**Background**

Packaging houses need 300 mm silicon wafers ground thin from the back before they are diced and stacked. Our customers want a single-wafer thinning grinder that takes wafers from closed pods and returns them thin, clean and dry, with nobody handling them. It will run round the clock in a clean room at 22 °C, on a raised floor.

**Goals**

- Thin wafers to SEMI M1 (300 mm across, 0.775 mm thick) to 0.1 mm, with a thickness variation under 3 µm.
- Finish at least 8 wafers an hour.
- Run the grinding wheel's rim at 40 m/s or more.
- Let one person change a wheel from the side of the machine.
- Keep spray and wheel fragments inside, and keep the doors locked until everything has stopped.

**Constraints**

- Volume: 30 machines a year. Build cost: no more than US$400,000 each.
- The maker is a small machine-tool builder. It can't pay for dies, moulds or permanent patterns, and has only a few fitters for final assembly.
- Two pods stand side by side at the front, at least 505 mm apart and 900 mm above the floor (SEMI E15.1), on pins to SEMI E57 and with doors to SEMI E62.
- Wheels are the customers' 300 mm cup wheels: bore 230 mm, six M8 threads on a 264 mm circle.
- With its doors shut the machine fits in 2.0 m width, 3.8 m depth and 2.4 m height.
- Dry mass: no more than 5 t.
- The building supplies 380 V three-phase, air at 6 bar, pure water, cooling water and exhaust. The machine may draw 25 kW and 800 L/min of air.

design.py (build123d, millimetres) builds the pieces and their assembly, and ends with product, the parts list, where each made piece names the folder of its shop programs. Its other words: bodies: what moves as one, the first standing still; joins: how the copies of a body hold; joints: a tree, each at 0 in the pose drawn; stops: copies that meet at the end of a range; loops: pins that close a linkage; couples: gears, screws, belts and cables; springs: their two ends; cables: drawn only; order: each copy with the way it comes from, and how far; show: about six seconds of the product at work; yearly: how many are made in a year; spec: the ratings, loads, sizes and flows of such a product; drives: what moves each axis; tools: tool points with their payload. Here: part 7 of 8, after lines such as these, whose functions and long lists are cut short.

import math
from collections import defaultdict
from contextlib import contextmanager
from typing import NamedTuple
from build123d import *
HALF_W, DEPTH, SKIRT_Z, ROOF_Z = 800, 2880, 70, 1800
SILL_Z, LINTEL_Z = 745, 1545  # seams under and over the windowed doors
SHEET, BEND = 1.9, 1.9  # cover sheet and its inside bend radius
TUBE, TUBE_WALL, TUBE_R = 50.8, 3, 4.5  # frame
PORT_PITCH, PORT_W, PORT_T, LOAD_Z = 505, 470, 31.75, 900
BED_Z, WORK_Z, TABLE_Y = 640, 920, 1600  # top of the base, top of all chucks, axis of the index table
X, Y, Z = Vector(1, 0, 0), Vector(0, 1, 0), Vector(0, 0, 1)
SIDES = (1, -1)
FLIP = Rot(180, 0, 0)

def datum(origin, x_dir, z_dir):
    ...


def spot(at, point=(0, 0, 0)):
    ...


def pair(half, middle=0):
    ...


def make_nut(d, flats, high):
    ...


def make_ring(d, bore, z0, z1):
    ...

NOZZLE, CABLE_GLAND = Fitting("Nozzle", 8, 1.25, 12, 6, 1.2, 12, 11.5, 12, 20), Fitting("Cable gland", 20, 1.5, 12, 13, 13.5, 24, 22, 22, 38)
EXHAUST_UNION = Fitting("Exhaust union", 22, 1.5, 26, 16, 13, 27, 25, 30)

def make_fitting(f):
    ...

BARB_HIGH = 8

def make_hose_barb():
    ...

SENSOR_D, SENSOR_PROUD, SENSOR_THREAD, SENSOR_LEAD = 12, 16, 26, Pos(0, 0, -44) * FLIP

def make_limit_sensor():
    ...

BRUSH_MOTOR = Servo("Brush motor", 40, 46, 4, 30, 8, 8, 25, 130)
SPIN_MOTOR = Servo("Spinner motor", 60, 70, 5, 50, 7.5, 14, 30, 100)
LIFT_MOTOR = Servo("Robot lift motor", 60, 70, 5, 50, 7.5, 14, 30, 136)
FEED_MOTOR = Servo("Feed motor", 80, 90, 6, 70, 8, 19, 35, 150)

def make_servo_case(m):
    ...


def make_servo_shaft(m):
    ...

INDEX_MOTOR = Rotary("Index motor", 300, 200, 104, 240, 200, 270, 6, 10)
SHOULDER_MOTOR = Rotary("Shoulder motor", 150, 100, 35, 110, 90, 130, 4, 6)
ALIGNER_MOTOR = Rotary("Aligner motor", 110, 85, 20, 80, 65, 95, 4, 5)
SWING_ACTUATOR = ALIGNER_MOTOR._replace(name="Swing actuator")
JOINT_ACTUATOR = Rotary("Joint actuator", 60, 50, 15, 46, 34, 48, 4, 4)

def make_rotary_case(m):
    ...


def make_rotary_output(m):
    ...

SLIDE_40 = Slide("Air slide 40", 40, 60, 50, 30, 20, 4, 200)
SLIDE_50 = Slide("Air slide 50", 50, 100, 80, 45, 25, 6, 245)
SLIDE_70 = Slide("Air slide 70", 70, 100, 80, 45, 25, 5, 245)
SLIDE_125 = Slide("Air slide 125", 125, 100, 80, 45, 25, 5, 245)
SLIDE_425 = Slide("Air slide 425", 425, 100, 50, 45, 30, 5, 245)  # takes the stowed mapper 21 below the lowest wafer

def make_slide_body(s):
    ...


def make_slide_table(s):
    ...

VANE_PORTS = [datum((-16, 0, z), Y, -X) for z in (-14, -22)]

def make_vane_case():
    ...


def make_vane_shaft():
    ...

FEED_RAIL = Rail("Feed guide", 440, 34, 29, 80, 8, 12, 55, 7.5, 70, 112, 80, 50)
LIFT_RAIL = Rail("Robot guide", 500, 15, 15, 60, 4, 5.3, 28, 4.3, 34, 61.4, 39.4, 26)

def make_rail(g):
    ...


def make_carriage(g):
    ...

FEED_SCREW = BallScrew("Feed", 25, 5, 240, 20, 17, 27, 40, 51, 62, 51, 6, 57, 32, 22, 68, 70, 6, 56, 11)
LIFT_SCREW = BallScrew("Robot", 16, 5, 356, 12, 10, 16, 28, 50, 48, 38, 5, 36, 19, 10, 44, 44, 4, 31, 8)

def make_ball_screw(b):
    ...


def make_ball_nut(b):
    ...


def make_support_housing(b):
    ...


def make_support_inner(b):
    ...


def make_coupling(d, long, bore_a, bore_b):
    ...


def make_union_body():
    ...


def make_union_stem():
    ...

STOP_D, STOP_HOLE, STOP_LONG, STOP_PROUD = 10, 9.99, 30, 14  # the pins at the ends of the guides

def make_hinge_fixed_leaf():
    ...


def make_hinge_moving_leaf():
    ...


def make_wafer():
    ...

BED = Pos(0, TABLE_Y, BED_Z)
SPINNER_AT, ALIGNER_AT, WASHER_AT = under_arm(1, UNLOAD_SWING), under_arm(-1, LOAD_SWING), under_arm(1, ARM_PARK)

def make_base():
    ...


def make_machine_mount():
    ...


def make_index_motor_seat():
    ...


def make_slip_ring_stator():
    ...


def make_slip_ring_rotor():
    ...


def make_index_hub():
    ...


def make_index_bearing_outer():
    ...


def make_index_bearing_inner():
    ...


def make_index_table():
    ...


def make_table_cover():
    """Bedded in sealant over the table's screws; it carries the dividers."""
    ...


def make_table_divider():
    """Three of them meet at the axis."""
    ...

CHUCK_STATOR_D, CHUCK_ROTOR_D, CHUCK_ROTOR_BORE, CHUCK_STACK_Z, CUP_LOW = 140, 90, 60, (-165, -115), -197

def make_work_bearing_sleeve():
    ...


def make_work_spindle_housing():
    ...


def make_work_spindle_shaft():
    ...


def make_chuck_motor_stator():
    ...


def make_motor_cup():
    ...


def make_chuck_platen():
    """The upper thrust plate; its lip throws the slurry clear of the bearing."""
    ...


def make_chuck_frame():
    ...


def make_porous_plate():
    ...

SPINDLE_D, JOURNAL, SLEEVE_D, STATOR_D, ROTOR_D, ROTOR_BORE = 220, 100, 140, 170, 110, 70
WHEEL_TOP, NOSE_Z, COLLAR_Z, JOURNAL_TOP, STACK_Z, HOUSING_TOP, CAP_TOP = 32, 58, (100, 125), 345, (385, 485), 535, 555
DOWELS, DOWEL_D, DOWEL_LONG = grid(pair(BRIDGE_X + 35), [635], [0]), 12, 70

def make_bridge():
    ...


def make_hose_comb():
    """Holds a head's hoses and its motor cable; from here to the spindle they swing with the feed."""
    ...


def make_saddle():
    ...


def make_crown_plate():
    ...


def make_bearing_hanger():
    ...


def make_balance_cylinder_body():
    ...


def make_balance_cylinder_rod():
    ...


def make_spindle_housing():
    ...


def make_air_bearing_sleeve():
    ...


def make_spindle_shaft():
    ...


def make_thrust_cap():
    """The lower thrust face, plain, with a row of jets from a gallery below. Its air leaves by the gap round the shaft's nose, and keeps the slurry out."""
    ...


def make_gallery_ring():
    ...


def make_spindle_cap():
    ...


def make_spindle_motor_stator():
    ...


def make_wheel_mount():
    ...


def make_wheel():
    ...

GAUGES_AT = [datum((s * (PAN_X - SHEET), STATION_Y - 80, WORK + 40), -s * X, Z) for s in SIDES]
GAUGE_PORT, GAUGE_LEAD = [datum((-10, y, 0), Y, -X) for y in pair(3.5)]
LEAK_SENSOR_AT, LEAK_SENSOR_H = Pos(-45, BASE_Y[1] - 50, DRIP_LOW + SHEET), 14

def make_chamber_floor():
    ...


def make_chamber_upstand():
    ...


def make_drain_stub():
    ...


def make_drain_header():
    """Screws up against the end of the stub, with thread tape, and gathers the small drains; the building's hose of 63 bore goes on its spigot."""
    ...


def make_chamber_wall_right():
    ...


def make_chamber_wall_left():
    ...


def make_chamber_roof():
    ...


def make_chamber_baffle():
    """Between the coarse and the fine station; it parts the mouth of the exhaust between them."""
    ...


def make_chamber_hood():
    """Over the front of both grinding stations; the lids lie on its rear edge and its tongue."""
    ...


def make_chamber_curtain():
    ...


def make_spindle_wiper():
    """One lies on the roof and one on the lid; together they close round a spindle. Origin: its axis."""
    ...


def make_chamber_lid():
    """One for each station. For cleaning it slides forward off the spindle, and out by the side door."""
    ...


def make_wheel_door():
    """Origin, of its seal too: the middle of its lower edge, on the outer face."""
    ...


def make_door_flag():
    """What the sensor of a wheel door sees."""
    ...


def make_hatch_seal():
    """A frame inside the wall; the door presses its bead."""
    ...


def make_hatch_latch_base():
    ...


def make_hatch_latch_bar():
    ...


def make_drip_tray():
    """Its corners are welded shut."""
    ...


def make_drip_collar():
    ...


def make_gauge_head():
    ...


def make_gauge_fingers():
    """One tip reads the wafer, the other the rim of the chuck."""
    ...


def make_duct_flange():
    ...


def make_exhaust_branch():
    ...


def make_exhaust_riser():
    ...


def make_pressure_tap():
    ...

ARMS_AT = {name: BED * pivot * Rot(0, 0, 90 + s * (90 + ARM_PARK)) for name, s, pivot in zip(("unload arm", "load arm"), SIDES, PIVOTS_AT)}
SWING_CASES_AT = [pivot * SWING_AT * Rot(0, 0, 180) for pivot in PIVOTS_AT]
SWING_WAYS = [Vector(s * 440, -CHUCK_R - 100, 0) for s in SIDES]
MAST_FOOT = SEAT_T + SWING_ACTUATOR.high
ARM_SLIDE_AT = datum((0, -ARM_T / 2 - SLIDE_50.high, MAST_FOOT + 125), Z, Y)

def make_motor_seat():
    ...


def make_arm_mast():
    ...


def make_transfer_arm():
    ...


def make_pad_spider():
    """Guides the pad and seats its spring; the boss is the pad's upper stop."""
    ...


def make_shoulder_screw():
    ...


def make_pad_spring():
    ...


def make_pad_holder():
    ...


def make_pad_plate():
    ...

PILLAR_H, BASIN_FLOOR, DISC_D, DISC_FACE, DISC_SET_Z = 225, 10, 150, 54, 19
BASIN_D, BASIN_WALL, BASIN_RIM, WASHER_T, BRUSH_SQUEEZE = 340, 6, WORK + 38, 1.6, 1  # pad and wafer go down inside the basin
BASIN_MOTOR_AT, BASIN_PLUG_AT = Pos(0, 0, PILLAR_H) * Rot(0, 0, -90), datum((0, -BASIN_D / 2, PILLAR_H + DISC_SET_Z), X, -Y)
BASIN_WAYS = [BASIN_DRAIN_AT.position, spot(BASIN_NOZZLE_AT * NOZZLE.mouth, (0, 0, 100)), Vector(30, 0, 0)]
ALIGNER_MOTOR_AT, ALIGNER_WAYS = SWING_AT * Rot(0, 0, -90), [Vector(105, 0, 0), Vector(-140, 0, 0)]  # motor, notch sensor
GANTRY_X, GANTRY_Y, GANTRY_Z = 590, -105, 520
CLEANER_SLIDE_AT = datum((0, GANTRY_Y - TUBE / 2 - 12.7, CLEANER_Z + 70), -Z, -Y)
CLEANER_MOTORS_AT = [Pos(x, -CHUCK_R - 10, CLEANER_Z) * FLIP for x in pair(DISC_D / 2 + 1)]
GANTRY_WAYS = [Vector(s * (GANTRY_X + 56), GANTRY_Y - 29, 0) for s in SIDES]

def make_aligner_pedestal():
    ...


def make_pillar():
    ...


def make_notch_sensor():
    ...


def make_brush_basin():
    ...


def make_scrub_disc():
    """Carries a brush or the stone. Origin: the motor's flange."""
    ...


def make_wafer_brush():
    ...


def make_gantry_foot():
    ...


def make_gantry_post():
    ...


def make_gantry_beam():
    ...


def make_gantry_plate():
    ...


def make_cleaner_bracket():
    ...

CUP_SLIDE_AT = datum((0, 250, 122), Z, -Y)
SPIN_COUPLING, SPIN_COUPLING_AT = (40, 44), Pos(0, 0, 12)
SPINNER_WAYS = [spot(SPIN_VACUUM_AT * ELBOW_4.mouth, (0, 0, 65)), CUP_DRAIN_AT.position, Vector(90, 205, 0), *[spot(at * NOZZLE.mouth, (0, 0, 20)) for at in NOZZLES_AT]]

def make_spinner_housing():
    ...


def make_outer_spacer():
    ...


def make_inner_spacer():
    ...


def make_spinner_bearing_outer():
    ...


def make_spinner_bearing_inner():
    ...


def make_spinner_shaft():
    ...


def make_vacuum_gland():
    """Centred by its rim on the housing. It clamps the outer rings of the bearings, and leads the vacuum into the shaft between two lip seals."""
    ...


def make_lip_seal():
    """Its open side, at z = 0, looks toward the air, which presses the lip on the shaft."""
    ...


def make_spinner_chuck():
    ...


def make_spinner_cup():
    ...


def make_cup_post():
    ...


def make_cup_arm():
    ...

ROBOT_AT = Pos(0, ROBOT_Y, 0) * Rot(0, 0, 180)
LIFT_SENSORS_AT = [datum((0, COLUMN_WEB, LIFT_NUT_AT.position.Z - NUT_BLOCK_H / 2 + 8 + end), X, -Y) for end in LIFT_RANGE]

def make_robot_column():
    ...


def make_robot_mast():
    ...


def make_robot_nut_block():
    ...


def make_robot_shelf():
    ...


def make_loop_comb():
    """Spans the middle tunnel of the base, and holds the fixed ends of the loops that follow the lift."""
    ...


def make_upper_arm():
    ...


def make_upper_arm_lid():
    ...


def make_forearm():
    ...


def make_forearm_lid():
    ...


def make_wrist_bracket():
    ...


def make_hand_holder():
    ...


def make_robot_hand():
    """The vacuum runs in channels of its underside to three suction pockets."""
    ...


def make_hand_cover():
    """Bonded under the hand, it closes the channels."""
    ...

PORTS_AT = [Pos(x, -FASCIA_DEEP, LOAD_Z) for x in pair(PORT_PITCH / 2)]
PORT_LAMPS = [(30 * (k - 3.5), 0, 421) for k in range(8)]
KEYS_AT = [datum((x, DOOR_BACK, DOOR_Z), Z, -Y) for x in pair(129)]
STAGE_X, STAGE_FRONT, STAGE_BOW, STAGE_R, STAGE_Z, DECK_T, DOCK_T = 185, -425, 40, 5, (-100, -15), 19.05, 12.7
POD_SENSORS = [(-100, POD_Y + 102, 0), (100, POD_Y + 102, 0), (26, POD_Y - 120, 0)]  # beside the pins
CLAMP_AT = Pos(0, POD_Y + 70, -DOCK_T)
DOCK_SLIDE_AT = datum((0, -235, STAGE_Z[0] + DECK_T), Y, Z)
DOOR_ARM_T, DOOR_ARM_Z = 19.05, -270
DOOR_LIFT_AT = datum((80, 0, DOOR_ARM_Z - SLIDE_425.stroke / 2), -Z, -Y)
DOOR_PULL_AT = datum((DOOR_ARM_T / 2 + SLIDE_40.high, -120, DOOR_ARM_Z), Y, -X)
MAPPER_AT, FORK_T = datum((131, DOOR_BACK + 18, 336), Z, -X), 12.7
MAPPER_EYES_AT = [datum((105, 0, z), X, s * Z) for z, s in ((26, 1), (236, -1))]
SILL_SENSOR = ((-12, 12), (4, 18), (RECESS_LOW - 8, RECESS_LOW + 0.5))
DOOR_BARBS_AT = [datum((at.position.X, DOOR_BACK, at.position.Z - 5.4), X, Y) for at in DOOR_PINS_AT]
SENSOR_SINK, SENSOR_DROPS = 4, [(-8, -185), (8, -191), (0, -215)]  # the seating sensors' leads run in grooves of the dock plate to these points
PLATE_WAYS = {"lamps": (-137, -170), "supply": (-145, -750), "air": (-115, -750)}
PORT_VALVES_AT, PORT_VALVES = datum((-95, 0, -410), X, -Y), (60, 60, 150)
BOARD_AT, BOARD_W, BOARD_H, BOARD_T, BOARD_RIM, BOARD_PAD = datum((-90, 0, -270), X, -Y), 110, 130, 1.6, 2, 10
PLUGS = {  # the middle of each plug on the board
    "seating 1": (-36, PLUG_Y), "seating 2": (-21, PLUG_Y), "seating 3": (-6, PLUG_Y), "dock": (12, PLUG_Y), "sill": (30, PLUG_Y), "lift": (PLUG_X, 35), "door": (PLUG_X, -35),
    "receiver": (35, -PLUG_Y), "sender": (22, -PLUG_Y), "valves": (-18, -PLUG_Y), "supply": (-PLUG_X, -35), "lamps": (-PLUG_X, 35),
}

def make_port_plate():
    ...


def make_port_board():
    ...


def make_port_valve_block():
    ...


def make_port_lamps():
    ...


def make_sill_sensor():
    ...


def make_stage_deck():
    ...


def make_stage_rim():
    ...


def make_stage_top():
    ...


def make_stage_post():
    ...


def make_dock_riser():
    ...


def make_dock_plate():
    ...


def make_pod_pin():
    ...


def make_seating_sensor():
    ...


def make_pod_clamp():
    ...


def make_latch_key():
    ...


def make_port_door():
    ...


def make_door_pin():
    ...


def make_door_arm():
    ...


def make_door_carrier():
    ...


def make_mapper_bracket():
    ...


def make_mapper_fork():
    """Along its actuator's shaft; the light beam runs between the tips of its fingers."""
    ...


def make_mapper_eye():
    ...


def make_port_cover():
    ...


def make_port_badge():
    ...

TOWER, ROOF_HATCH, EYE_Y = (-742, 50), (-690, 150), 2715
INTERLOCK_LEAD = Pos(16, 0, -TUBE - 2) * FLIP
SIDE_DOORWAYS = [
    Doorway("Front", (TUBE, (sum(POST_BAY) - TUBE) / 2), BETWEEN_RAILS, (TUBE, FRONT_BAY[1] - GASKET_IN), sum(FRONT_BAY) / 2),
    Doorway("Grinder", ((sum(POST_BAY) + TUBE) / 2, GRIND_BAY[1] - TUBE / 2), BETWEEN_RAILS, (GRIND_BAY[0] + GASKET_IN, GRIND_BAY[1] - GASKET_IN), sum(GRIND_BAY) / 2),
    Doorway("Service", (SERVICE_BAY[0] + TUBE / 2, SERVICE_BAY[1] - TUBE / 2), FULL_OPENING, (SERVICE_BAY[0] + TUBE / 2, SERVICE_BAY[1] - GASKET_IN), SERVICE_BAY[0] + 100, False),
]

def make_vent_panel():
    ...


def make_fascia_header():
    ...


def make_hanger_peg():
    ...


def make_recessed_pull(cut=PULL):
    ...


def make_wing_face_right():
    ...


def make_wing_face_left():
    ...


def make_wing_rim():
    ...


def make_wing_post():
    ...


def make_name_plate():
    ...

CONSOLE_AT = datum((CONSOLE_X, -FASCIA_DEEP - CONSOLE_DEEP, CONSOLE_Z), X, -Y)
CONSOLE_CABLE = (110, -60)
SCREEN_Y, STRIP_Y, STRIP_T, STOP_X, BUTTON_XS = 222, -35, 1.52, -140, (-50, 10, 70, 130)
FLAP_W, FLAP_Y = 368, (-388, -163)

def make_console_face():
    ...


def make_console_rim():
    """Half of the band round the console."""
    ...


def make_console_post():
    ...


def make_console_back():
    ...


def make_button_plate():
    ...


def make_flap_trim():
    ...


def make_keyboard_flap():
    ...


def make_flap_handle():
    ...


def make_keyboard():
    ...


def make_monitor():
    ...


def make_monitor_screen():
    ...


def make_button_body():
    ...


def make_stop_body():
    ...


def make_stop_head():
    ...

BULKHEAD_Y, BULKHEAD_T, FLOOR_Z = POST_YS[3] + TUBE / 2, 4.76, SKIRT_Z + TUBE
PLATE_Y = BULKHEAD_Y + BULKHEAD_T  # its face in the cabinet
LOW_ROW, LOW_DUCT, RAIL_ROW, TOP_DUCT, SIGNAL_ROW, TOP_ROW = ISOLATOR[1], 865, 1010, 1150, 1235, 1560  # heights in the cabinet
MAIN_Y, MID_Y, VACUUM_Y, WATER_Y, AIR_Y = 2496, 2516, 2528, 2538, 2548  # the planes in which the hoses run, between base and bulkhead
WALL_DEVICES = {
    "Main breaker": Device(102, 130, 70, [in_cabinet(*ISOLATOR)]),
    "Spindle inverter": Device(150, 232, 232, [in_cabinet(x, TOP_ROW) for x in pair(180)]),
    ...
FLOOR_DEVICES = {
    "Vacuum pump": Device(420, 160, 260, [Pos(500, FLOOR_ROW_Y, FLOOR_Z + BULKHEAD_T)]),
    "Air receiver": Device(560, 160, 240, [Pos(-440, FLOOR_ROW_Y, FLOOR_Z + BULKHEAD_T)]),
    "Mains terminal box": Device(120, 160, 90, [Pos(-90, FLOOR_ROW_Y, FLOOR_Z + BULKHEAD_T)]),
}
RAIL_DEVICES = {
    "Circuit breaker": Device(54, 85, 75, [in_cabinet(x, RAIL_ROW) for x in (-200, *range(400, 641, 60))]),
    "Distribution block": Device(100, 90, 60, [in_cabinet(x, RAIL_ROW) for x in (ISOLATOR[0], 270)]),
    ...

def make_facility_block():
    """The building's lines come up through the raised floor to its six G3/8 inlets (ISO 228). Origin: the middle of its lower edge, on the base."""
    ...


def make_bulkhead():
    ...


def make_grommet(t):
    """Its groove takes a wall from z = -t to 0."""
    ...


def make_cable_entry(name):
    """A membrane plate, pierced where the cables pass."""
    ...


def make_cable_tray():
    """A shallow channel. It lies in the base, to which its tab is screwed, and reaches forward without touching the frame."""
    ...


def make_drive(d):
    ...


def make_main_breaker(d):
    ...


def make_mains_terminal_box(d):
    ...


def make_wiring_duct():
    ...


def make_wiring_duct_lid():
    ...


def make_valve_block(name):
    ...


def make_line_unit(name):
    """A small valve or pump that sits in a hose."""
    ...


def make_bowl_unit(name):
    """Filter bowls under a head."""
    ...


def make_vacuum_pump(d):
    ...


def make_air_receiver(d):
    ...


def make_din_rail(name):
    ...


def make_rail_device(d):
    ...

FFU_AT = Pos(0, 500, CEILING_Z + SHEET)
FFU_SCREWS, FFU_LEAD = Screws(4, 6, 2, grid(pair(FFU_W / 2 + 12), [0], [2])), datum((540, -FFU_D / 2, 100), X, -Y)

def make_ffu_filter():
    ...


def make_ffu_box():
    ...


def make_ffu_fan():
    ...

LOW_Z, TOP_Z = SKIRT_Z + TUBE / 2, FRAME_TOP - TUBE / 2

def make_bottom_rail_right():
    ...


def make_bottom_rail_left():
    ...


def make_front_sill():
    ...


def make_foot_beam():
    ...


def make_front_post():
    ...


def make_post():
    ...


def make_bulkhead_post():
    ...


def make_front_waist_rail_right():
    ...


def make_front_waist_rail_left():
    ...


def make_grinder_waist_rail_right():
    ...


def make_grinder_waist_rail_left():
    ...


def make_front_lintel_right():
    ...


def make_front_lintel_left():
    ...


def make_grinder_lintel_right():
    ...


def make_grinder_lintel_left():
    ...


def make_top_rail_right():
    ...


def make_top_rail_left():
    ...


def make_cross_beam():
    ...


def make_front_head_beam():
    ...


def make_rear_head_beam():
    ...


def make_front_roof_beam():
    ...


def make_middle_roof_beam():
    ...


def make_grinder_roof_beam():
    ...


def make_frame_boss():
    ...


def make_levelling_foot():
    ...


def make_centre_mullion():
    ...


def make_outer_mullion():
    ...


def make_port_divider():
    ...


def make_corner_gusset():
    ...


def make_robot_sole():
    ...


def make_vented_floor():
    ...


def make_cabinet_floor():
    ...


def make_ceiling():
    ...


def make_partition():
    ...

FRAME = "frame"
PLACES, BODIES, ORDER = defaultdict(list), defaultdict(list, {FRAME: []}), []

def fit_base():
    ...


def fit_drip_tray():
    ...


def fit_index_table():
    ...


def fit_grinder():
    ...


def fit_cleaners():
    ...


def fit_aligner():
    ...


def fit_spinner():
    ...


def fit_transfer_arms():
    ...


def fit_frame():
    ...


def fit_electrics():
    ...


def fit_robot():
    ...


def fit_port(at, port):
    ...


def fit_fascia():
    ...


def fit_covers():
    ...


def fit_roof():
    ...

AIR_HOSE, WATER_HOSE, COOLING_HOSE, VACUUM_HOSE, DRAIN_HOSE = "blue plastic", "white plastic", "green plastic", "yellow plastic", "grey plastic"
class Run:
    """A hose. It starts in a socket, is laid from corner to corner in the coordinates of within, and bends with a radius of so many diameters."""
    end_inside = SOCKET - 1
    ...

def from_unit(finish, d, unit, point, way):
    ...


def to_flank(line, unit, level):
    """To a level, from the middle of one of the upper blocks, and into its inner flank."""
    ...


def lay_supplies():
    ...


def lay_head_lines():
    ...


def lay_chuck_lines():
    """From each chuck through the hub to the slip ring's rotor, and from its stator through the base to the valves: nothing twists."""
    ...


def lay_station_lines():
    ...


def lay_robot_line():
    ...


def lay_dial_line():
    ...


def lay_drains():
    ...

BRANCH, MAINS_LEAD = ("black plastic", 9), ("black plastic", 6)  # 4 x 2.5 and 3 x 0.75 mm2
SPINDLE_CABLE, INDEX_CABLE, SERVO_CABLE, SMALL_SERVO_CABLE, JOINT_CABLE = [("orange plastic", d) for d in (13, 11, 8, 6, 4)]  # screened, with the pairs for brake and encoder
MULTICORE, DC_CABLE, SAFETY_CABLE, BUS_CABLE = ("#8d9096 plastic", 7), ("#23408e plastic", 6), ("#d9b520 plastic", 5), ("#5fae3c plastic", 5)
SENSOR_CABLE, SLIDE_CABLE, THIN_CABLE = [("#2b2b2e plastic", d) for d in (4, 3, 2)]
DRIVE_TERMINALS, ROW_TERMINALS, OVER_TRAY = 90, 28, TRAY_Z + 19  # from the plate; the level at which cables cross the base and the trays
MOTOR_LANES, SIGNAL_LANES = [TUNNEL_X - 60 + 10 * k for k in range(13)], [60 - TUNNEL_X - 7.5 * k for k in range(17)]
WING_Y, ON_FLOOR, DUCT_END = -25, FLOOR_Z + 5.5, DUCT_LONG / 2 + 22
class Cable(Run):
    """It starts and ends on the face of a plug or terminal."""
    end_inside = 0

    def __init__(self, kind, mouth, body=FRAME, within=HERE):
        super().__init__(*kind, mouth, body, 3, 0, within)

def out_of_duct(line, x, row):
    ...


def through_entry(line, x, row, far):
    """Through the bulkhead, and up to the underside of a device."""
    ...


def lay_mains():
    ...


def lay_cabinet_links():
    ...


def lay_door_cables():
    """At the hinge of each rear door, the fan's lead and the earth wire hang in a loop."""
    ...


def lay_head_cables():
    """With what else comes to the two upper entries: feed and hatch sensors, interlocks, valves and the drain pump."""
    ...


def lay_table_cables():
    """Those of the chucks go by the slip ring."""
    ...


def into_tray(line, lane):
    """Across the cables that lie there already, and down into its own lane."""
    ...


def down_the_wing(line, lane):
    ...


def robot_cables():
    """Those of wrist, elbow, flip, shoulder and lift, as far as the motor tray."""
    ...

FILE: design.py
def lay_motor_tray():
    way = spot(BED, GANTRY_WAYS[0])
    lines = [Cable(SMALL_SERVO_CABLE, BED * at * BRUSH_MOTOR.plug, "cleaner lift").out(80 - 15 * k, bend=10).to(x=170, bend=10).to(460, way.Y - 10 + 7 * k, BED_Z + GANTRY_Z + 30, FRAME, 10).to(x=way.X + 8 * k)
             for k, at in enumerate(CLEANER_MOTORS_AT)]
    unload, load = (Cable(SMALL_SERVO_CABLE, BED * case * SWING_ACTUATOR.plug).to(y=TABLE_Y + p.Y).to(x=p.X) for case, p in zip(SWING_CASES_AT, SWING_WAYS))
    brush = Cable(SMALL_SERVO_CABLE, BED * WASHER_AT * BASIN_MOTOR_AT * BRUSH_MOTOR.plug).out(18).to(z=717).via(BED * WASHER_AT, BASIN_WAYS[2] + 30 * Z).to(z=580).to(y=895, z=400)
    spinner = Cable(SERVO_CABLE, BED * SPINNER_AT * SPIN_MOTOR.plug).out(25).to(x=600)
    aligner = Cable(SERVO_CABLE, BED * ALIGNER_AT * ALIGNER_MOTOR_AT * ALIGNER_MOTOR.plug).to(x=spot(ALIGNER_AT, ALIGNER_WAYS[0]).X)
    lines += [load.to(z=OVER_TRAY).to(y=1350), unload, brush, spinner, aligner, *robot_cables()]
    drives = [at.position.X + x for at in WALL_DEVICES["Small servo drive"].places for x in (-25, 0, 25)]
    for line, lane, x in zip(lines, MOTOR_LANES, drives):
        through_entry(into_tray(line, lane), x, LOW_ROW, ROW_TERMINALS)
    fan = down_the_wing(Cable(MAINS_LEAD, FFU_AT * FFU_LEAD).to(y=WING_Y), MOTOR_LANES[-1])
    out_of_duct(fan.to(y=PLATE_Y + ROW_TERMINALS).to(z=350).to(DUCT_END, PLATE_Y + 7, 500).to(z=856), -280, LOW_ROW)


def console_cables():
    """Buttons and keyboard go to the panel computer. Gives its two cables and that of the stop button, as far as the wing."""
    def socket_at(x, y=80):
        return Pos(x, y, -55) * FLIP

    stop_button, *buttons = (Pos(x, STRIP_Y, STRIP_T - 48) * FLIP for x in (STOP_X, *BUTTON_XS))
    for back in buttons:
        Cable(SENSOR_CABLE, back, within=CONSOLE_AT).to(z=-72).onto(socket_at(back.position.X), 17)
    keys = Cable(SLIDE_CABLE, datum((-158, FLAP_Y[0] + 25, -9), X, -Y), "keyboard flap", CONSOLE_AT).out(10)
    keys.to(z=-115, on=FRAME, bend=10).onto(socket_at(-158), 60)
    x, y = CONSOLE_CABLE
    ends = ((BUS_CABLE, socket_at(x + 7, 110), 7, 4), (SAFETY_CABLE, stop_button, 0, -8), (DC_CABLE, socket_at(x - 7, 110), -7, 4))
    return [Cable(kind, CONSOLE_AT * back).via(CONSOLE_AT, (*tuple(back.position)[:2], -95), (x + u, y + v, -95)).to(y=WING_Y) for kind, back, u, v in ends]


def lay_signal_tray():
    right, left = (Cable(BUS_CABLE, BED * gauge * GAUGE_LEAD).out(45).to(z=560) for gauge in GAUGES_AT)
    lines = [right.to(x=440).to(z=OVER_TRAY).to(y=1840), left.to(x=-430)]
    unload, load = (Cable(SLIDE_CABLE, at * ARM_SLIDE_AT * SLIDE_50.lead(1), name).out(12).via(at, (52, 5, 145), (5.5, 5, 145)).to(z=BED_Z + MAST_FOOT).to(z=580, on=FRAME) for name, at in ARMS_AT.items())
    lines += [load.to(y=1305, z=530), unload.to(x=500, z=560).to(445, 1380, 530)]
    way = spot(BED, GANTRY_WAYS[1])
    lines.append(Cable(SLIDE_CABLE, BED * CLEANER_SLIDE_AT * SLIDE_125.lead()).out(12).to(y=way.Y, z=BED_Z + GANTRY_Z + 15).to(way.X, way.Y - 9))
    lines.append(Cable(SLIDE_CABLE, BED * SPINNER_AT * CUP_SLIDE_AT * SLIDE_70.lead()).out(42).to(y=spot(BED * SPINNER_AT, SPINNER_WAYS[2]).Y).to(z=580).to(420, 920, 520))
    lines.append(Cable(SENSOR_CABLE, BED * ALIGNER_AT * Pos(ALIGNER_WAYS[1] + PILLAR_H * Z) * FLIP))
    on_floor = [Cable(SENSOR_CABLE, ROBOT_AT * at * SENSOR_LEAD).out(14 + 8 * k).to(z=ON_FLOOR) for k, at in enumerate(LIFT_SENSORS_AT)]
    for k, at in enumerate(PORTS_AT[::-1]):
        x, z = PLATE_WAYS["supply"]
        on_floor.append(Cable(DC_CABLE, at * plug("supply")).out(PLUG_ROOM).via(at, (x, -BOARD_T - PLUG_ROOM, -370), (x, -BOARD_T - PLUG_ROOM, z)).to(y=0).to(y=50, z=ON_FLOOR + 8).to(y=105 - 15 * k, z=ON_FLOOR))
    right, left = (Cable(SAFETY_CABLE, SIDE_DOORWAYS[0].interlock(s) * INTERLOCK_LEAD).out(16).to(y=260, z=LINTEL_Z - 30).to(y=TUBE + 4) for s in SIDES)
    lines += [line.to(x=-445) for line in (*on_floor, right.to(z=ON_FLOOR))] + [left]
    lines = [into_tray(line, lane) for line, lane in zip(lines, SIGNAL_LANES)]
    tower = Cable(DC_CABLE, Pos(*TOWER, ROOF_Z + 200) * FLIP).to(z=TOP_Z - 8).to(y=WING_Y).to(x=-690)
    lines += [down_the_wing(line, lane) for line, lane in zip((*console_cables(), tower), SIGNAL_LANES[len(lines):])]
    for k, line in enumerate(lines):
        through_entry(line, -340 - 20 * k, LOW_ROW, ROW_TERMINALS)


# ---------------------------------------------------------------- hoses and cables of a load port, in its coordinates
PLUG_ROOM, RIBBON_X, RIBBON_PITCH, RIBBON_R, DOOR_LOOP_Z = 24, -12, 4.5, 40, -660


def plug(name):
    return BOARD_AT * Pos(*PLUGS[name], BOARD_T)


def down_the_door_arm(line, k, z):
    """Joins a flat ribbon on the arm's flank at that height, passes the slot with it, and hangs down to the loop that follows the door."""
    bend = RIBBON_R / line.d
    line.to(y=48 + RIBBON_PITCH * k, z=z).to(x=RIBBON_X).to(z=DOOR_ARM_Z + 20 - RIBBON_PITCH * k, bend=bend)
    return line.to(y=8 * k - 110, bend=bend).to(z=DOOR_LOOP_Z, on=FRAME, bend=10)


def lay_port_hoses(at, port, lane):
    door, dock = f"{port} door", f"{port} dock"
    x, _, z = PORT_VALVES_AT.position
    low, top = pair(PORT_VALVES[1] / 2, z)
    vanes = [(Run(AIR_HOSE, 3, vane * mouth, door, within=at).out(12), level) for vane, level in ((KEYS_AT[0], 90), (MAPPER_AT, 250), (KEYS_AT[1], 90)) for mouth in VANE_PORTS]
    cups = [(Run(VACUUM_HOSE, 4, barb * Pos(0, 0, BARB_HIGH), door, 7, 5, at), barb.position.Z) for barb in DOOR_BARBS_AT]
    for k, (line, level) in enumerate(vanes + cups, len(MAPPER_EYES_AT)):
        down_the_door_arm(line, k, level).to(x=x, bend=10).to(z=low).into(port)
    for k in range(2):
        Run(AIR_HOSE, 4, DOOR_PULL_AT * SLIDE_40.ports(1)[k], f"{door} lift", within=at).to(z=DOOR_LOOP_Z - 30 + 10 * k, on=FRAME).to(x=x - 23 + 10 * k).to(z=low).into(port)
        Run(AIR_HOSE, 4, DOOR_LIFT_AT * SLIDE_425.ports()[k], within=at).to(x=x + 20).to(z=low).into(port)
        Run(AIR_HOSE, 4, DOCK_SLIDE_AT * SLIDE_70.ports(1)[k], within=at).to(x=x + 7 - 15 * k).to(z=top).into(port)
        Run(AIR_HOSE, 3, CLAMP_AT * VANE_PORTS[k], dock, within=at).out(12).to(x - 23 + 33 * k, CLAMP_AT.position.Y + SLIDE_70.stroke / 2, on=FRAME).to(z=top).into(port)
    way = spot(at, (PLATE_WAYS["air"][0], -85, PLATE_WAYS["air"][1]))
    supply = from_unit(AIR_HOSE, 6, port, (way.X, way.Y, LOAD_Z + low), -Z).to(z=way.Z).to(y=200 - 70 * lane).to(x=-340 if lane else None)
    to_flank(supply.to(y=370, z=OVER_TRAY + 21 + 10 * lane).to(-475, 520).to(y=MID_Y).to(x=-334 - 18 * lane), "Air distributor", -24 - 9 * lane)


def lay_port_cables(at, port):
    door, dock, front, under_deck = f"{port} door", f"{port} dock", -BOARD_T - PLUG_ROOM, STAGE_Z[0] - 15

    def to_board(line, name):
        line.to(x=plug(name).position.X).to(y=front).onto(plug(name), PLUG_ROOM)

    for k, ((x, y, _), drop) in enumerate(zip(POD_SENSORS, SENSOR_DROPS)):
        name, along = f"seating {k + 1}", (Vector(drop) - Vector(x, y)).normalized()
        line = Cable(THIN_CABLE, datum(Vector(x, y, 2.5 - DOCK_T) + 5 * along, Z, along), dock, at).to(*drop).to(z=-32 - 3 * k)
        to_board(line.to(plug(name).position.X, drop[1] + SLIDE_70.stroke / 2, on=FRAME, bend=10).to(z=under_deck), name)
    to_board(Cable(SLIDE_CABLE, DOCK_SLIDE_AT * SLIDE_70.lead(1), within=at).to(x=plug("dock").position.X).to(y=-210).to(z=under_deck), "dock")
    to_board(Cable(THIN_CABLE, datum((0, SILL_SENSOR[1][0], SILL_SENSOR[2][0] + 2.5), X, -Y), within=at).to(y=front), "sill")
    Cable(SLIDE_CABLE, DOOR_LIFT_AT * SLIDE_425.lead(), within=at).to(x=plug("lift").position.X).onto(plug("lift"), PLUG_ROOM)
    Cable(MULTICORE, Pos(plug("valves").position.X, front, PORT_VALVES_AT.position.Z + PORT_VALVES[1] / 2), within=at).onto(plug("valves"), PLUG_ROOM)
    x, z = PLATE_WAYS["lamps"]
    lamps = Cable(SENSOR_CABLE, datum((-120, PORT_T + 3, PORT_LAMPS[0][2]), Y, -X), within=at).to(x=-191).to(z=z + 80).to(y=PORT_T + 14, z=z + 30).to(z=z)
    to_board(lamps, "lamps")
    hanging = {"door": Cable(SLIDE_CABLE, DOOR_PULL_AT * SLIDE_40.lead(1), f"{door} lift", at).to(z=DOOR_LOOP_Z, on=FRAME, bend=10).to(x=plug("door").position.X, bend=10)}
    for k, (eye, name) in enumerate(zip(MAPPER_EYES_AT, ("sender", "receiver"))):
        side = spot(eye, (0, 0, -17)).Z
        line = Cable(THIN_CABLE, MAPPER_AT * eye * Pos(0, 0, -10) * FLIP, f"{port} mapper", at).out(7).via(MAPPER_AT, (25, 0, side)).via(MAPPER_AT, (0, 25, side), on=door, bend=10)
        hanging[name] = down_the_door_arm(line.to(z=260), k, 210).to(x=plug("receiver").position.X, bend=10).to(z=-375)
    for name, line in hanging.items():
        line.to(x=plug(name).position.X, z=plug(name).position.Z).onto(plug(name))


def fit_machine():
    fit_base()
    fit_index_table()
    fit_grinder()
    fit_cleaners()
    fit_aligner()
    fit_spinner()
    fit_transfer_arms()
    fit_drip_tray()
    fit_frame()
    fit_electrics()
    fit_robot()
    fit_fascia()
    fit_covers()
    for k, at in enumerate(PORTS_AT, 1):
        fit_port(at, f"port {k}")
    fit_roof()
    lay_supplies()
    lay_head_lines()
    lay_chuck_lines()
    lay_station_lines()
    lay_robot_line()
    lay_dial_line()
    lay_drains()
    lay_mains()
    lay_cabinet_links()
    lay_door_cables()
    lay_head_cables()
    lay_table_cables()
    lay_motor_tray()
    lay_signal_tray()
    for k, at in enumerate(PORTS_AT):
        lay_port_hoses(at, f"port {k + 1}", k)
        lay_port_cables(at, f"port {k + 1}")


def copies(piece, shape):
    return [at * shape for at in PLACES[piece]]


fit_machine()

if __name__ == "__main__":
    assembly = Compound(children=[
        *copies("Base", make_base()),  # Base
        *copies("Machine mount", make_machine_mount()),  # Machine mount
        *copies("Nut M20", make_nut(20, 30, 18)),  # Nut M20
        *copies("Index motor seat", make_index_motor_seat()),  # Index motor seat
        *copies("Index motor case", make_rotary_case(INDEX_MOTOR)),  # Index motor case
        *copies("Index motor output", make_rotary_output(INDEX_MOTOR)),  # Index motor output
        *copies("Index hub", make_index_hub()),  # Index hub
        *copies("Slip ring stator", make_slip_ring_stator()),  # Slip ring stator
        *copies("Slip ring rotor", make_slip_ring_rotor()),  # Slip ring rotor
        *copies("Index bearing outer", make_index_bearing_outer()),  # Index bearing outer
        *copies("Index bearing inner", make_index_bearing_inner()),  # Index bearing inner
        *copies("Chamber floor", make_chamber_floor()),  # Chamber floor
        *copies("Chamber upstand", make_chamber_upstand()),  # Chamber upstand
        *copies("Drain stub", make_drain_stub()),  # Drain stub
        *copies("Chamber wall right", make_chamber_wall_right()),  # Chamber wall right
        *copies("Chamber wall left", make_chamber_wall_left()),  # Chamber wall left
        *copies("Chamber roof", make_chamber_roof()),  # Chamber roof
        *copies("Hinge fixed leaf", make_hinge_fixed_leaf()),  # Hinge fixed leaf
        *copies("Hinge moving leaf", make_hinge_moving_leaf()),  # Hinge moving leaf
        *copies("Wheel door", make_wheel_door()),  # Wheel door
        *copies("Drain header", make_drain_header()),  # Drain header
        *copies("Spindle wiper", make_spindle_wiper()),  # Spindle wiper
        *copies("Index table", make_index_table()),  # Index table
        *copies("Table cover", make_table_cover()),  # Table cover
        *copies("Table divider", make_table_divider()),  # Table divider
        *copies("Work spindle housing", make_work_spindle_housing()),  # Work spindle housing
        *copies("Work bearing sleeve", make_work_bearing_sleeve()),  # Work bearing sleeve
        *copies("Work spindle shaft", make_work_spindle_shaft()),  # Work spindle shaft
        *copies("Motor cup", make_motor_cup()),  # Motor cup
        *copies("Chuck motor stator", make_chuck_motor_stator()),  # Chuck motor stator
        *copies("Chuck motor rotor", make_ring(CHUCK_ROTOR_D, CHUCK_ROTOR_BORE, *CHUCK_STACK_Z)),  # Chuck motor rotor
        *copies("Rotary union body", make_union_body()),  # Rotary union body
        *copies("Rotary union stem", make_union_stem()),  # Rotary union stem
        *copies("Chuck platen", make_chuck_platen()),  # Chuck platen
        *copies("Chuck frame", make_chuck_frame()),  # Chuck frame
        *copies("Porous plate", make_porous_plate()),  # Porous plate
        *copies("Wafer", make_wafer()),  # Wafer
        *copies("Bridge", make_bridge()),  # Bridge
        *copies("Dowel", make_ring(DOWEL_D, 0, 0, DOWEL_LONG)),  # Dowel

        *copies("Hose comb", make_hose_comb()),  # Hose comb
        *copies("Limit sensor", make_limit_sensor()),  # Limit sensor
        *copies("Feed guide rail", make_rail(FEED_RAIL)),  # Feed guide rail
        *copies("Feed guide carriage", make_carriage(FEED_RAIL)),  # Feed guide carriage
        *copies("Stop pin", make_ring(STOP_D + 0.01, 0, 0, STOP_LONG)),  # Stop pin
        *copies("Duct flange", make_duct_flange()),  # Duct flange
        *copies("Exhaust branch", make_exhaust_branch()),  # Exhaust branch
        *copies("Exhaust riser", make_exhaust_riser()),  # Exhaust riser
        *copies("Pressure tap", make_pressure_tap()),  # Pressure tap
        *copies("Saddle", make_saddle()),  # Saddle
        *copies("Feed ball screw", make_ball_screw(FEED_SCREW)),  # Feed ball screw
        *copies("Feed ball nut", make_ball_nut(FEED_SCREW)),  # Feed ball nut
        *copies("Spindle housing", make_spindle_housing()),  # Spindle housing
        *copies("Air bearing sleeve", make_air_bearing_sleeve()),  # Air bearing sleeve
        *copies("Spindle shaft", make_spindle_shaft()),  # Spindle shaft
        *copies("Thrust cap", make_thrust_cap()),  # Thrust cap
        *copies("Gallery ring", make_gallery_ring()),  # Gallery ring
        *copies("Spindle motor stator", make_spindle_motor_stator()),  # Spindle motor stator
        *copies("Spindle motor rotor", make_ring(ROTOR_D, ROTOR_BORE, *STACK_Z)),  # Spindle motor rotor
        *copies("Spindle cap", make_spindle_cap()),  # Spindle cap
        *copies("Wheel mount", make_wheel_mount()),  # Wheel mount
        *copies("Coarse wheel", make_wheel()),  # Coarse wheel
        *copies("Bearing hanger", make_bearing_hanger()),  # Bearing hanger
        *copies("Feed support housing", make_support_housing(FEED_SCREW)),  # Feed support housing
        *copies("Feed support inner", make_support_inner(FEED_SCREW)),  # Feed support inner
        *copies("Crown plate", make_crown_plate()),  # Crown plate
        *copies("Lock nut M20", make_nut(20, 27, 11)),  # Lock nut M20
        *copies("Feed coupling", make_coupling(49, 59, FEED_SCREW.end, FEED_MOTOR.shaft)),  # Feed coupling
        *copies("Feed motor case", make_servo_case(FEED_MOTOR)),  # Feed motor case
        *copies("Feed motor shaft", make_servo_shaft(FEED_MOTOR)),  # Feed motor shaft
        *copies("Balance cylinder body", make_balance_cylinder_body()),  # Balance cylinder body
        *copies("Balance cylinder rod", make_balance_cylinder_rod()),  # Balance cylinder rod
        *copies("Gauge head", make_gauge_head()),  # Gauge head
        *copies("Gauge fingers", make_gauge_fingers()),  # Gauge fingers
        *copies("Fine wheel", make_wheel()),  # Fine wheel
        *copies("Chamber lid", make_chamber_lid()),  # Chamber lid
        *copies("Chamber baffle", make_chamber_baffle()),  # Chamber baffle
        *copies("Chamber hood", make_chamber_hood()),  # Chamber hood
        *copies("Chamber curtain", make_chamber_curtain()),  # Chamber curtain
        *copies("Door flag", make_door_flag()),  # Door flag
        *copies("Hatch seal", make_hatch_seal()),  # Hatch seal
        *copies("Hatch latch base", make_hatch_latch_base()),  # Hatch latch base
        *copies("Hatch latch bar", make_hatch_latch_bar()),  # Hatch latch bar
        *copies("Drip tray", make_drip_tray()),  # Drip tray
        *copies("Drip collar", make_drip_collar()),  # Drip collar
        *copies("Leak sensor", make_ring(24, 0, 0, LEAK_SENSOR_H)),  # Leak sensor
        *copies("Gantry foot", make_gantry_foot()),  # Gantry foot
        *copies("Gantry post", make_gantry_post()),  # Gantry post
        *copies("Gantry beam", make_gantry_beam()),  # Gantry beam
        *copies("Gantry plate", make_gantry_plate()),  # Gantry plate
        *copies("Air slide 125 body", make_slide_body(SLIDE_125)),  # Air slide 125 body
        *copies("Air slide 125 table", make_slide_table(SLIDE_125)),  # Air slide 125 table
        *copies("Cleaner bracket", make_cleaner_bracket()),  # Cleaner bracket
        *copies("Brush motor case", make_servo_case(BRUSH_MOTOR)),  # Brush motor case
        *copies("Brush motor shaft", make_servo_shaft(BRUSH_MOTOR)),  # Brush motor shaft
        *copies("Scrub disc", make_scrub_disc()),  # Scrub disc
        *copies("Chuck stone", make_ring(DISC_D, 90, DISC_FACE - 12, DISC_FACE)),  # Chuck stone
        *copies("Brush", make_ring(DISC_D, 30, DISC_FACE - 12, DISC_FACE + BRUSH_SQUEEZE)),  # Brush
        *copies("Pillar", make_pillar()),  # Pillar
        *copies("Brush basin", make_brush_basin()),  # Brush basin
        *copies("Wafer brush", make_wafer_brush()),  # Wafer brush
        *copies("Notch sensor", make_notch_sensor()),  # Notch sensor
        *copies("Motor seat", make_motor_seat()),  # Motor seat
        *copies("Aligner motor case", make_rotary_case(ALIGNER_MOTOR)),  # Aligner motor case
        *copies("Aligner motor output", make_rotary_output(ALIGNER_MOTOR)),  # Aligner motor output
        *copies("Aligner pedestal", make_aligner_pedestal()),  # Aligner pedestal
        *copies("Spinner housing", make_spinner_housing()),  # Spinner housing
        *copies("Spinner bearing outer", make_spinner_bearing_outer()),  # Spinner bearing outer
        *copies("Spinner bearing inner", make_spinner_bearing_inner()),  # Spinner bearing inner
        *copies("Outer spacer", make_outer_spacer()),  # Outer spacer
        *copies("Inner spacer", make_inner_spacer()),  # Inner spacer
        *copies("Spinner shaft", make_spinner_shaft()),  # Spinner shaft
        *copies("Lock nut M25", make_nut(25, 30, 10)),  # Lock nut M25
        *copies("Spinner coupling", make_coupling(*SPIN_COUPLING, SPIN_MOTOR.shaft, SPIN_MOTOR.shaft)),  # Spinner coupling
        *copies("Spinner motor case", make_servo_case(SPIN_MOTOR)),  # Spinner motor case
        *copies("Spinner motor shaft", make_servo_shaft(SPIN_MOTOR)),  # Spinner motor shaft
        *copies("Vacuum gland", make_vacuum_gland()),  # Vacuum gland
        *copies("Lip seal", make_lip_seal()),  # Lip seal
        *copies("Cup post", make_cup_post()),  # Cup post
        *copies("Air slide 70 body", make_slide_body(SLIDE_70)),  # Air slide 70 body
        *copies("Air slide 70 table", make_slide_table(SLIDE_70)),  # Air slide 70 table
        *copies("Cup arm", make_cup_arm()),  # Cup arm
        *copies("Spinner cup", make_spinner_cup()),  # Spinner cup
        *copies("Nozzle", make_fitting(NOZZLE)),  # Nozzle
        *copies("Spinner chuck", make_spinner_chuck()),  # Spinner chuck
        *copies("Swing actuator case", make_rotary_case(SWING_ACTUATOR)),  # Swing actuator case
        *copies("Swing actuator output", make_rotary_output(SWING_ACTUATOR)),  # Swing actuator output
        *copies("Arm mast", make_arm_mast()),  # Arm mast
        *copies("Air slide 50 body", make_slide_body(SLIDE_50)),  # Air slide 50 body
        *copies("Air slide 50 table", make_slide_table(SLIDE_50)),  # Air slide 50 table
        *copies("Pad holder", make_pad_holder()),  # Pad holder
        *copies("Pad plate", make_pad_plate()),  # Pad plate
        *copies("Pad spider", make_pad_spider()),  # Pad spider
        *copies("Pad spring", make_pad_spring()),  # Pad spring
        *copies("Shoulder screw", make_shoulder_screw()),  # Shoulder screw
        *copies("Transfer arm", make_transfer_arm()),  # Transfer arm
        *copies("Bottom rail right", make_bottom_rail_right()),  # Bottom rail right
        *copies("Bottom rail left", make_bottom_rail_left()),  # Bottom rail left
        *copies("Front sill", make_front_sill()),  # Front sill
        *copies("Foot beam", make_foot_beam()),  # Foot beam
        *copies("Front post", make_front_post()),  # Front post
        *copies("Post", make_post()),  # Post
        *copies("Bulkhead post", make_bulkhead_post()),  # Bulkhead post
        *copies("Front waist rail right", make_front_waist_rail_right()),  # Front waist rail right
        *copies("Front waist rail left", make_front_waist_rail_left()),  # Front waist rail left
        *copies("Grinder waist rail right", make_grinder_waist_rail_right()),  # Grinder waist rail right
        *copies("Grinder waist rail left", make_grinder_waist_rail_left()),  # Grinder waist rail left
        *copies("Front lintel right", make_front_lintel_right()),  # Front lintel right
        *copies("Front lintel left", make_front_lintel_left()),  # Front lintel left
        *copies("Grinder lintel right", make_grinder_lintel_right()),  # Grinder lintel right
        *copies("Grinder lintel left", make_grinder_lintel_left()),  # Grinder lintel left
        *copies("Top rail right", make_top_rail_right()),  # Top rail right
        *copies("Top rail left", make_top_rail_left()),  # Top rail left
        *copies("Cross beam", make_cross_beam()),  # Cross beam
        *copies("Front head beam", make_front_head_beam()),  # Front head beam
        *copies("Rear head beam", make_rear_head_beam()),  # Rear head beam
        *copies("Front roof beam", make_front_roof_beam()),  # Front roof beam
        *copies("Middle roof beam", make_middle_roof_beam()),  # Middle roof beam
        *copies("Grinder roof beam", make_grinder_roof_beam()),  # Grinder roof beam
        *copies("Frame boss", make_frame_boss()),  # Frame boss
        *copies("Corner gusset", make_corner_gusset()),  # Corner gusset
        *copies("Centre mullion", make_centre_mullion()),  # Centre mullion
        *copies("Port divider", make_port_divider()),  # Port divider
        *copies("Outer mullion", make_outer_mullion()),  # Outer mullion
        *copies("Robot sole", make_robot_sole()),  # Robot sole
        *copies("Vented floor", make_vented_floor()),  # Vented floor
        *copies("Cabinet floor", make_cabinet_floor()),  # Cabinet floor
        *copies("Partition", make_partition()),  # Partition
        *copies("Ceiling", make_ceiling()),  # Ceiling
        *copies("Levelling foot", make_levelling_foot()),  # Levelling foot
        *copies("Filter unit filter", make_ffu_filter()),  # Filter unit filter
        *copies("Filter unit box", make_ffu_box()),  # Filter unit box
        *copies("Filter unit fan", make_ffu_fan()),  # Filter unit fan
        *copies("Bulkhead", make_bulkhead()),  # Bulkhead
        *copies("Cable tray", make_cable_tray()),  # Cable tray
        *copies("Hose grommet", make_grommet(BULKHEAD_T)),  # Hose grommet
        *copies("Motor cable entry", make_cable_entry("Motor cable entry")),  # Motor cable entry
        *copies("Signal cable entry", make_cable_entry("Signal cable entry")),  # Signal cable entry
        *copies("Table cable entry", make_cable_entry("Table cable entry")),  # Table cable entry
        *copies("Head cable entry", make_cable_entry("Head cable entry")),  # Head cable entry
        *copies("Main breaker", make_main_breaker(WALL_DEVICES["Main breaker"])),  # Main breaker
        *copies("Spindle inverter", make_drive(WALL_DEVICES["Spindle inverter"])),  # Spindle inverter
        *copies("Index drive", make_drive(WALL_DEVICES["Index drive"])),  # Index drive
        *copies("Chuck drive", make_drive(WALL_DEVICES["Chuck drive"])),  # Chuck drive
        *copies("Large servo drive", make_drive(WALL_DEVICES["Large servo drive"])),  # Large servo drive
        *copies("Small servo drive", make_drive(WALL_DEVICES["Small servo drive"])),  # Small servo drive
        *copies("Wiring duct", make_wiring_duct()),  # Wiring duct
        *copies("Wiring duct lid", make_wiring_duct_lid()),  # Wiring duct lid
        *copies("Air dryer", make_bowl_unit("Air dryer")),  # Air dryer
        *copies("Air service unit", make_bowl_unit("Air service unit")),  # Air service unit
        *copies("Valve island", make_valve_block("Valve island")),  # Valve island
        *copies("Water valve block", make_valve_block("Water valve block")),  # Water valve block
        *copies("Vacuum valve block", make_valve_block("Vacuum valve block")),  # Vacuum valve block
        *copies("Air distributor", make_valve_block("Air distributor")),  # Air distributor
        *copies("Facility block", make_facility_block()),  # Facility block
        *copies("Water separator", make_bowl_unit("Water separator")),  # Water separator
        *copies("Drain pump", make_line_unit("Drain pump")),  # Drain pump
        *copies("Cooling valve", make_line_unit("Cooling valve")),  # Cooling valve
        *copies("Exhaust union", make_fitting(EXHAUST_UNION)),  # Exhaust union
        *copies("Vacuum pump", make_vacuum_pump(FLOOR_DEVICES["Vacuum pump"])),  # Vacuum pump
        *copies("Air receiver", make_air_receiver(FLOOR_DEVICES["Air receiver"])),  # Air receiver
        *copies("Mains terminal box", make_mains_terminal_box(FLOOR_DEVICES["Mains terminal box"])),  # Mains terminal box
        *copies("Mounting rail", make_din_rail("Mounting rail")),  # Mounting rail
        *copies("Terminal rail", make_din_rail("Terminal rail")),  # Terminal rail
        *copies("Circuit breaker", make_rail_device(RAIL_DEVICES["Circuit breaker"])),  # Circuit breaker
        *copies("Contactor", make_rail_device(RAIL_DEVICES["Contactor"])),  # Contactor
        *copies("Safety relay", make_rail_device(RAIL_DEVICES["Safety relay"])),  # Safety relay
        *copies("Power supply", make_rail_device(RAIL_DEVICES["Power supply"])),  # Power supply
        *copies("Controller", make_rail_device(RAIL_DEVICES["Controller"])),  # Controller
        *copies("Input output module", make_rail_device(RAIL_DEVICES["Input output module"])),  # Input output module
        *copies("Terminal row", make_rail_device(RAIL_DEVICES["Terminal row"])),  # Terminal row
        *copies("Earth terminal row", make_rail_device(RAIL_DEVICES["Earth terminal row"])),  # Earth terminal row
        *copies("Distribution block", make_rail_device(RAIL_DEVICES["Distribution block"])),  # Distribution block
        *copies("Pump starter", make_rail_device(RAIL_DEVICES["Pump starter"])),  # Pump starter
        *copies("Robot column", make_robot_column()),  # Robot column
        *copies("Robot guide rail", make_rail(LIFT_RAIL)),  # Robot guide rail
        *copies("Robot guide carriage", make_carriage(LIFT_RAIL)),  # Robot guide carriage
        *copies("Robot support housing", make_support_housing(LIFT_SCREW)),  # Robot support housing
        *copies("Robot support inner", make_support_inner(LIFT_SCREW)),  # Robot support inner
        *copies("Robot nut block", make_robot_nut_block()),  # Robot nut block
        *copies("Robot ball screw", make_ball_screw(LIFT_SCREW)),  # Robot ball screw
        *copies("Robot ball nut", make_ball_nut(LIFT_SCREW)),  # Robot ball nut
        *copies("Lock nut M12", make_nut(12, 17, 8)),  # Lock nut M12
        *copies("Robot coupling", make_coupling(40, 44, LIFT_MOTOR.shaft, LIFT_SCREW.end)),  # Robot coupling
        *copies("Robot lift motor case", make_servo_case(LIFT_MOTOR)),  # Robot lift motor case
        *copies("Robot lift motor shaft", make_servo_shaft(LIFT_MOTOR)),  # Robot lift motor shaft
        *copies("Robot mast", make_robot_mast()),  # Robot mast
        *copies("Robot shelf", make_robot_shelf()),  # Robot shelf
        *copies("Loop comb", make_loop_comb()),  # Loop comb
        *copies("Shoulder motor case", make_rotary_case(SHOULDER_MOTOR)),  # Shoulder motor case
        *copies("Shoulder motor output", make_rotary_output(SHOULDER_MOTOR)),  # Shoulder motor output
        *copies("Upper arm", make_upper_arm()),  # Upper arm
        *copies("Joint actuator case", make_rotary_case(JOINT_ACTUATOR)),  # Joint actuator case
        *copies("Joint actuator output", make_rotary_output(JOINT_ACTUATOR)),  # Joint actuator output
        *copies("Upper arm lid", make_upper_arm_lid()),  # Upper arm lid
        *copies("Forearm", make_forearm()),  # Forearm
        *copies("Forearm lid", make_forearm_lid()),  # Forearm lid
        *copies("Wrist bracket", make_wrist_bracket()),  # Wrist bracket
        *copies("Hand holder", make_hand_holder()),  # Hand holder
        *copies("Robot hand", make_robot_hand()),  # Robot hand
        *copies("Hand cover", make_hand_cover()),  # Hand cover
        *copies("Hose barb", make_hose_barb()),  # Hose barb
        *copies("Port plate", make_port_plate()),  # Port plate
        *copies("Port lamps", make_port_lamps()),  # Port lamps
        *copies("Sill sensor", make_sill_sensor()),  # Sill sensor
        *copies("Port board", make_port_board()),  # Port board
        *copies("Port valve block", make_port_valve_block()),  # Port valve block
        *copies("Air slide 40 body", make_slide_body(SLIDE_40)),  # Air slide 40 body
        *copies("Air slide 40 table", make_slide_table(SLIDE_40)),  # Air slide 40 table
        *copies("Air slide 425 body", make_slide_body(SLIDE_425)),  # Air slide 425 body
        *copies("Air slide 425 table", make_slide_table(SLIDE_425)),  # Air slide 425 table
        *copies("Door carrier", make_door_carrier()),  # Door carrier
        *copies("Port door", make_port_door()),  # Port door
        *copies("Door pin", make_door_pin()),  # Door pin
        *copies("Suction ring", make_ring(29.8, 14.2, -2, 0)),  # Suction ring
        *copies("Vane actuator case", make_vane_case()),  # Vane actuator case
        *copies("Vane actuator shaft", make_vane_shaft()),  # Vane actuator shaft
        *copies("Latch key", make_latch_key()),  # Latch key
        *copies("Mapper bracket", make_mapper_bracket()),  # Mapper bracket
        *copies("Mapper fork", make_mapper_fork()),  # Mapper fork
        *copies("Mapper eye", make_mapper_eye()),  # Mapper eye
        *copies("Door arm", make_door_arm()),  # Door arm
        *copies("Stage deck", make_stage_deck()),  # Stage deck
        *copies("Stage top", make_stage_top()),  # Stage top
        *copies("Stage post", make_stage_post()),  # Stage post
        *copies("Stage rim", make_stage_rim()),  # Stage rim
        *copies("Dock riser", make_dock_riser()),  # Dock riser
        *copies("Dock plate", make_dock_plate()),  # Dock plate
        *copies("Pod pin", make_pod_pin()),  # Pod pin
        *copies("Seating sensor", make_seating_sensor()),  # Seating sensor
        *copies("Pod clamp", make_pod_clamp()),  # Pod clamp
        *copies("Port cover", make_port_cover()),  # Port cover
        *copies("Port badge", make_port_badge()),  # Port badge
        *copies("Wing face right", make_wing_face_right()),  # Wing face right
        *copies("Wing post", make_wing_post()),  # Wing post
        *copies("Wing rim", make_wing_rim()),  # Wing rim
        *copies("Wing face left", make_wing_face_left()),  # Wing face left
        *copies("Console face", make_console_face()),  # Console face
        *copies("Console post", make_console_post()),  # Console post
        *copies("Console rim", make_console_rim()),  # Console rim
        *copies("Keyboard flap", make_keyboard_flap()),  # Keyboard flap
        *copies("Flap handle", make_flap_handle()),  # Flap handle
        *copies("Keyboard", make_keyboard()),  # Keyboard
        *copies("Flap trim", make_flap_trim()),  # Flap trim
        *copies("Monitor", make_monitor()),  # Monitor
        *copies("Monitor screen", make_monitor_screen()),  # Monitor screen
        *copies("Button plate", make_button_plate()),  # Button plate
        *copies("Stop body", make_stop_body()),  # Stop body
        *copies("Stop head", make_stop_head()),  # Stop head
        *copies("Panel nut M22", make_nut(22, 27, 5)),  # Panel nut M22
        *copies("Button body", make_button_body()),  # Button body
        *copies("Red button", make_ring(22.5, 0, 11, 14)),  # Red button
        *copies("Green button", make_ring(22.5, 0, 11, 14)),  # Green button
        *copies("Yellow button", make_ring(22.5, 0, 11, 14)),  # Yellow button
        *copies("Console back", make_console_back()),  # Console back
        *copies("Console grommet", make_grommet(2 * SHEET)),  # Console grommet
        *copies("Hanger peg", make_hanger_peg()),  # Hanger peg
        *copies("Fascia header", make_fascia_header()),  # Fascia header
        *copies("Recessed pull", make_recessed_pull()),  # Recessed pull
        *copies("Name plate", make_name_plate()),  # Name plate
        *copies("Vent panel", make_vent_panel()),  # Vent panel
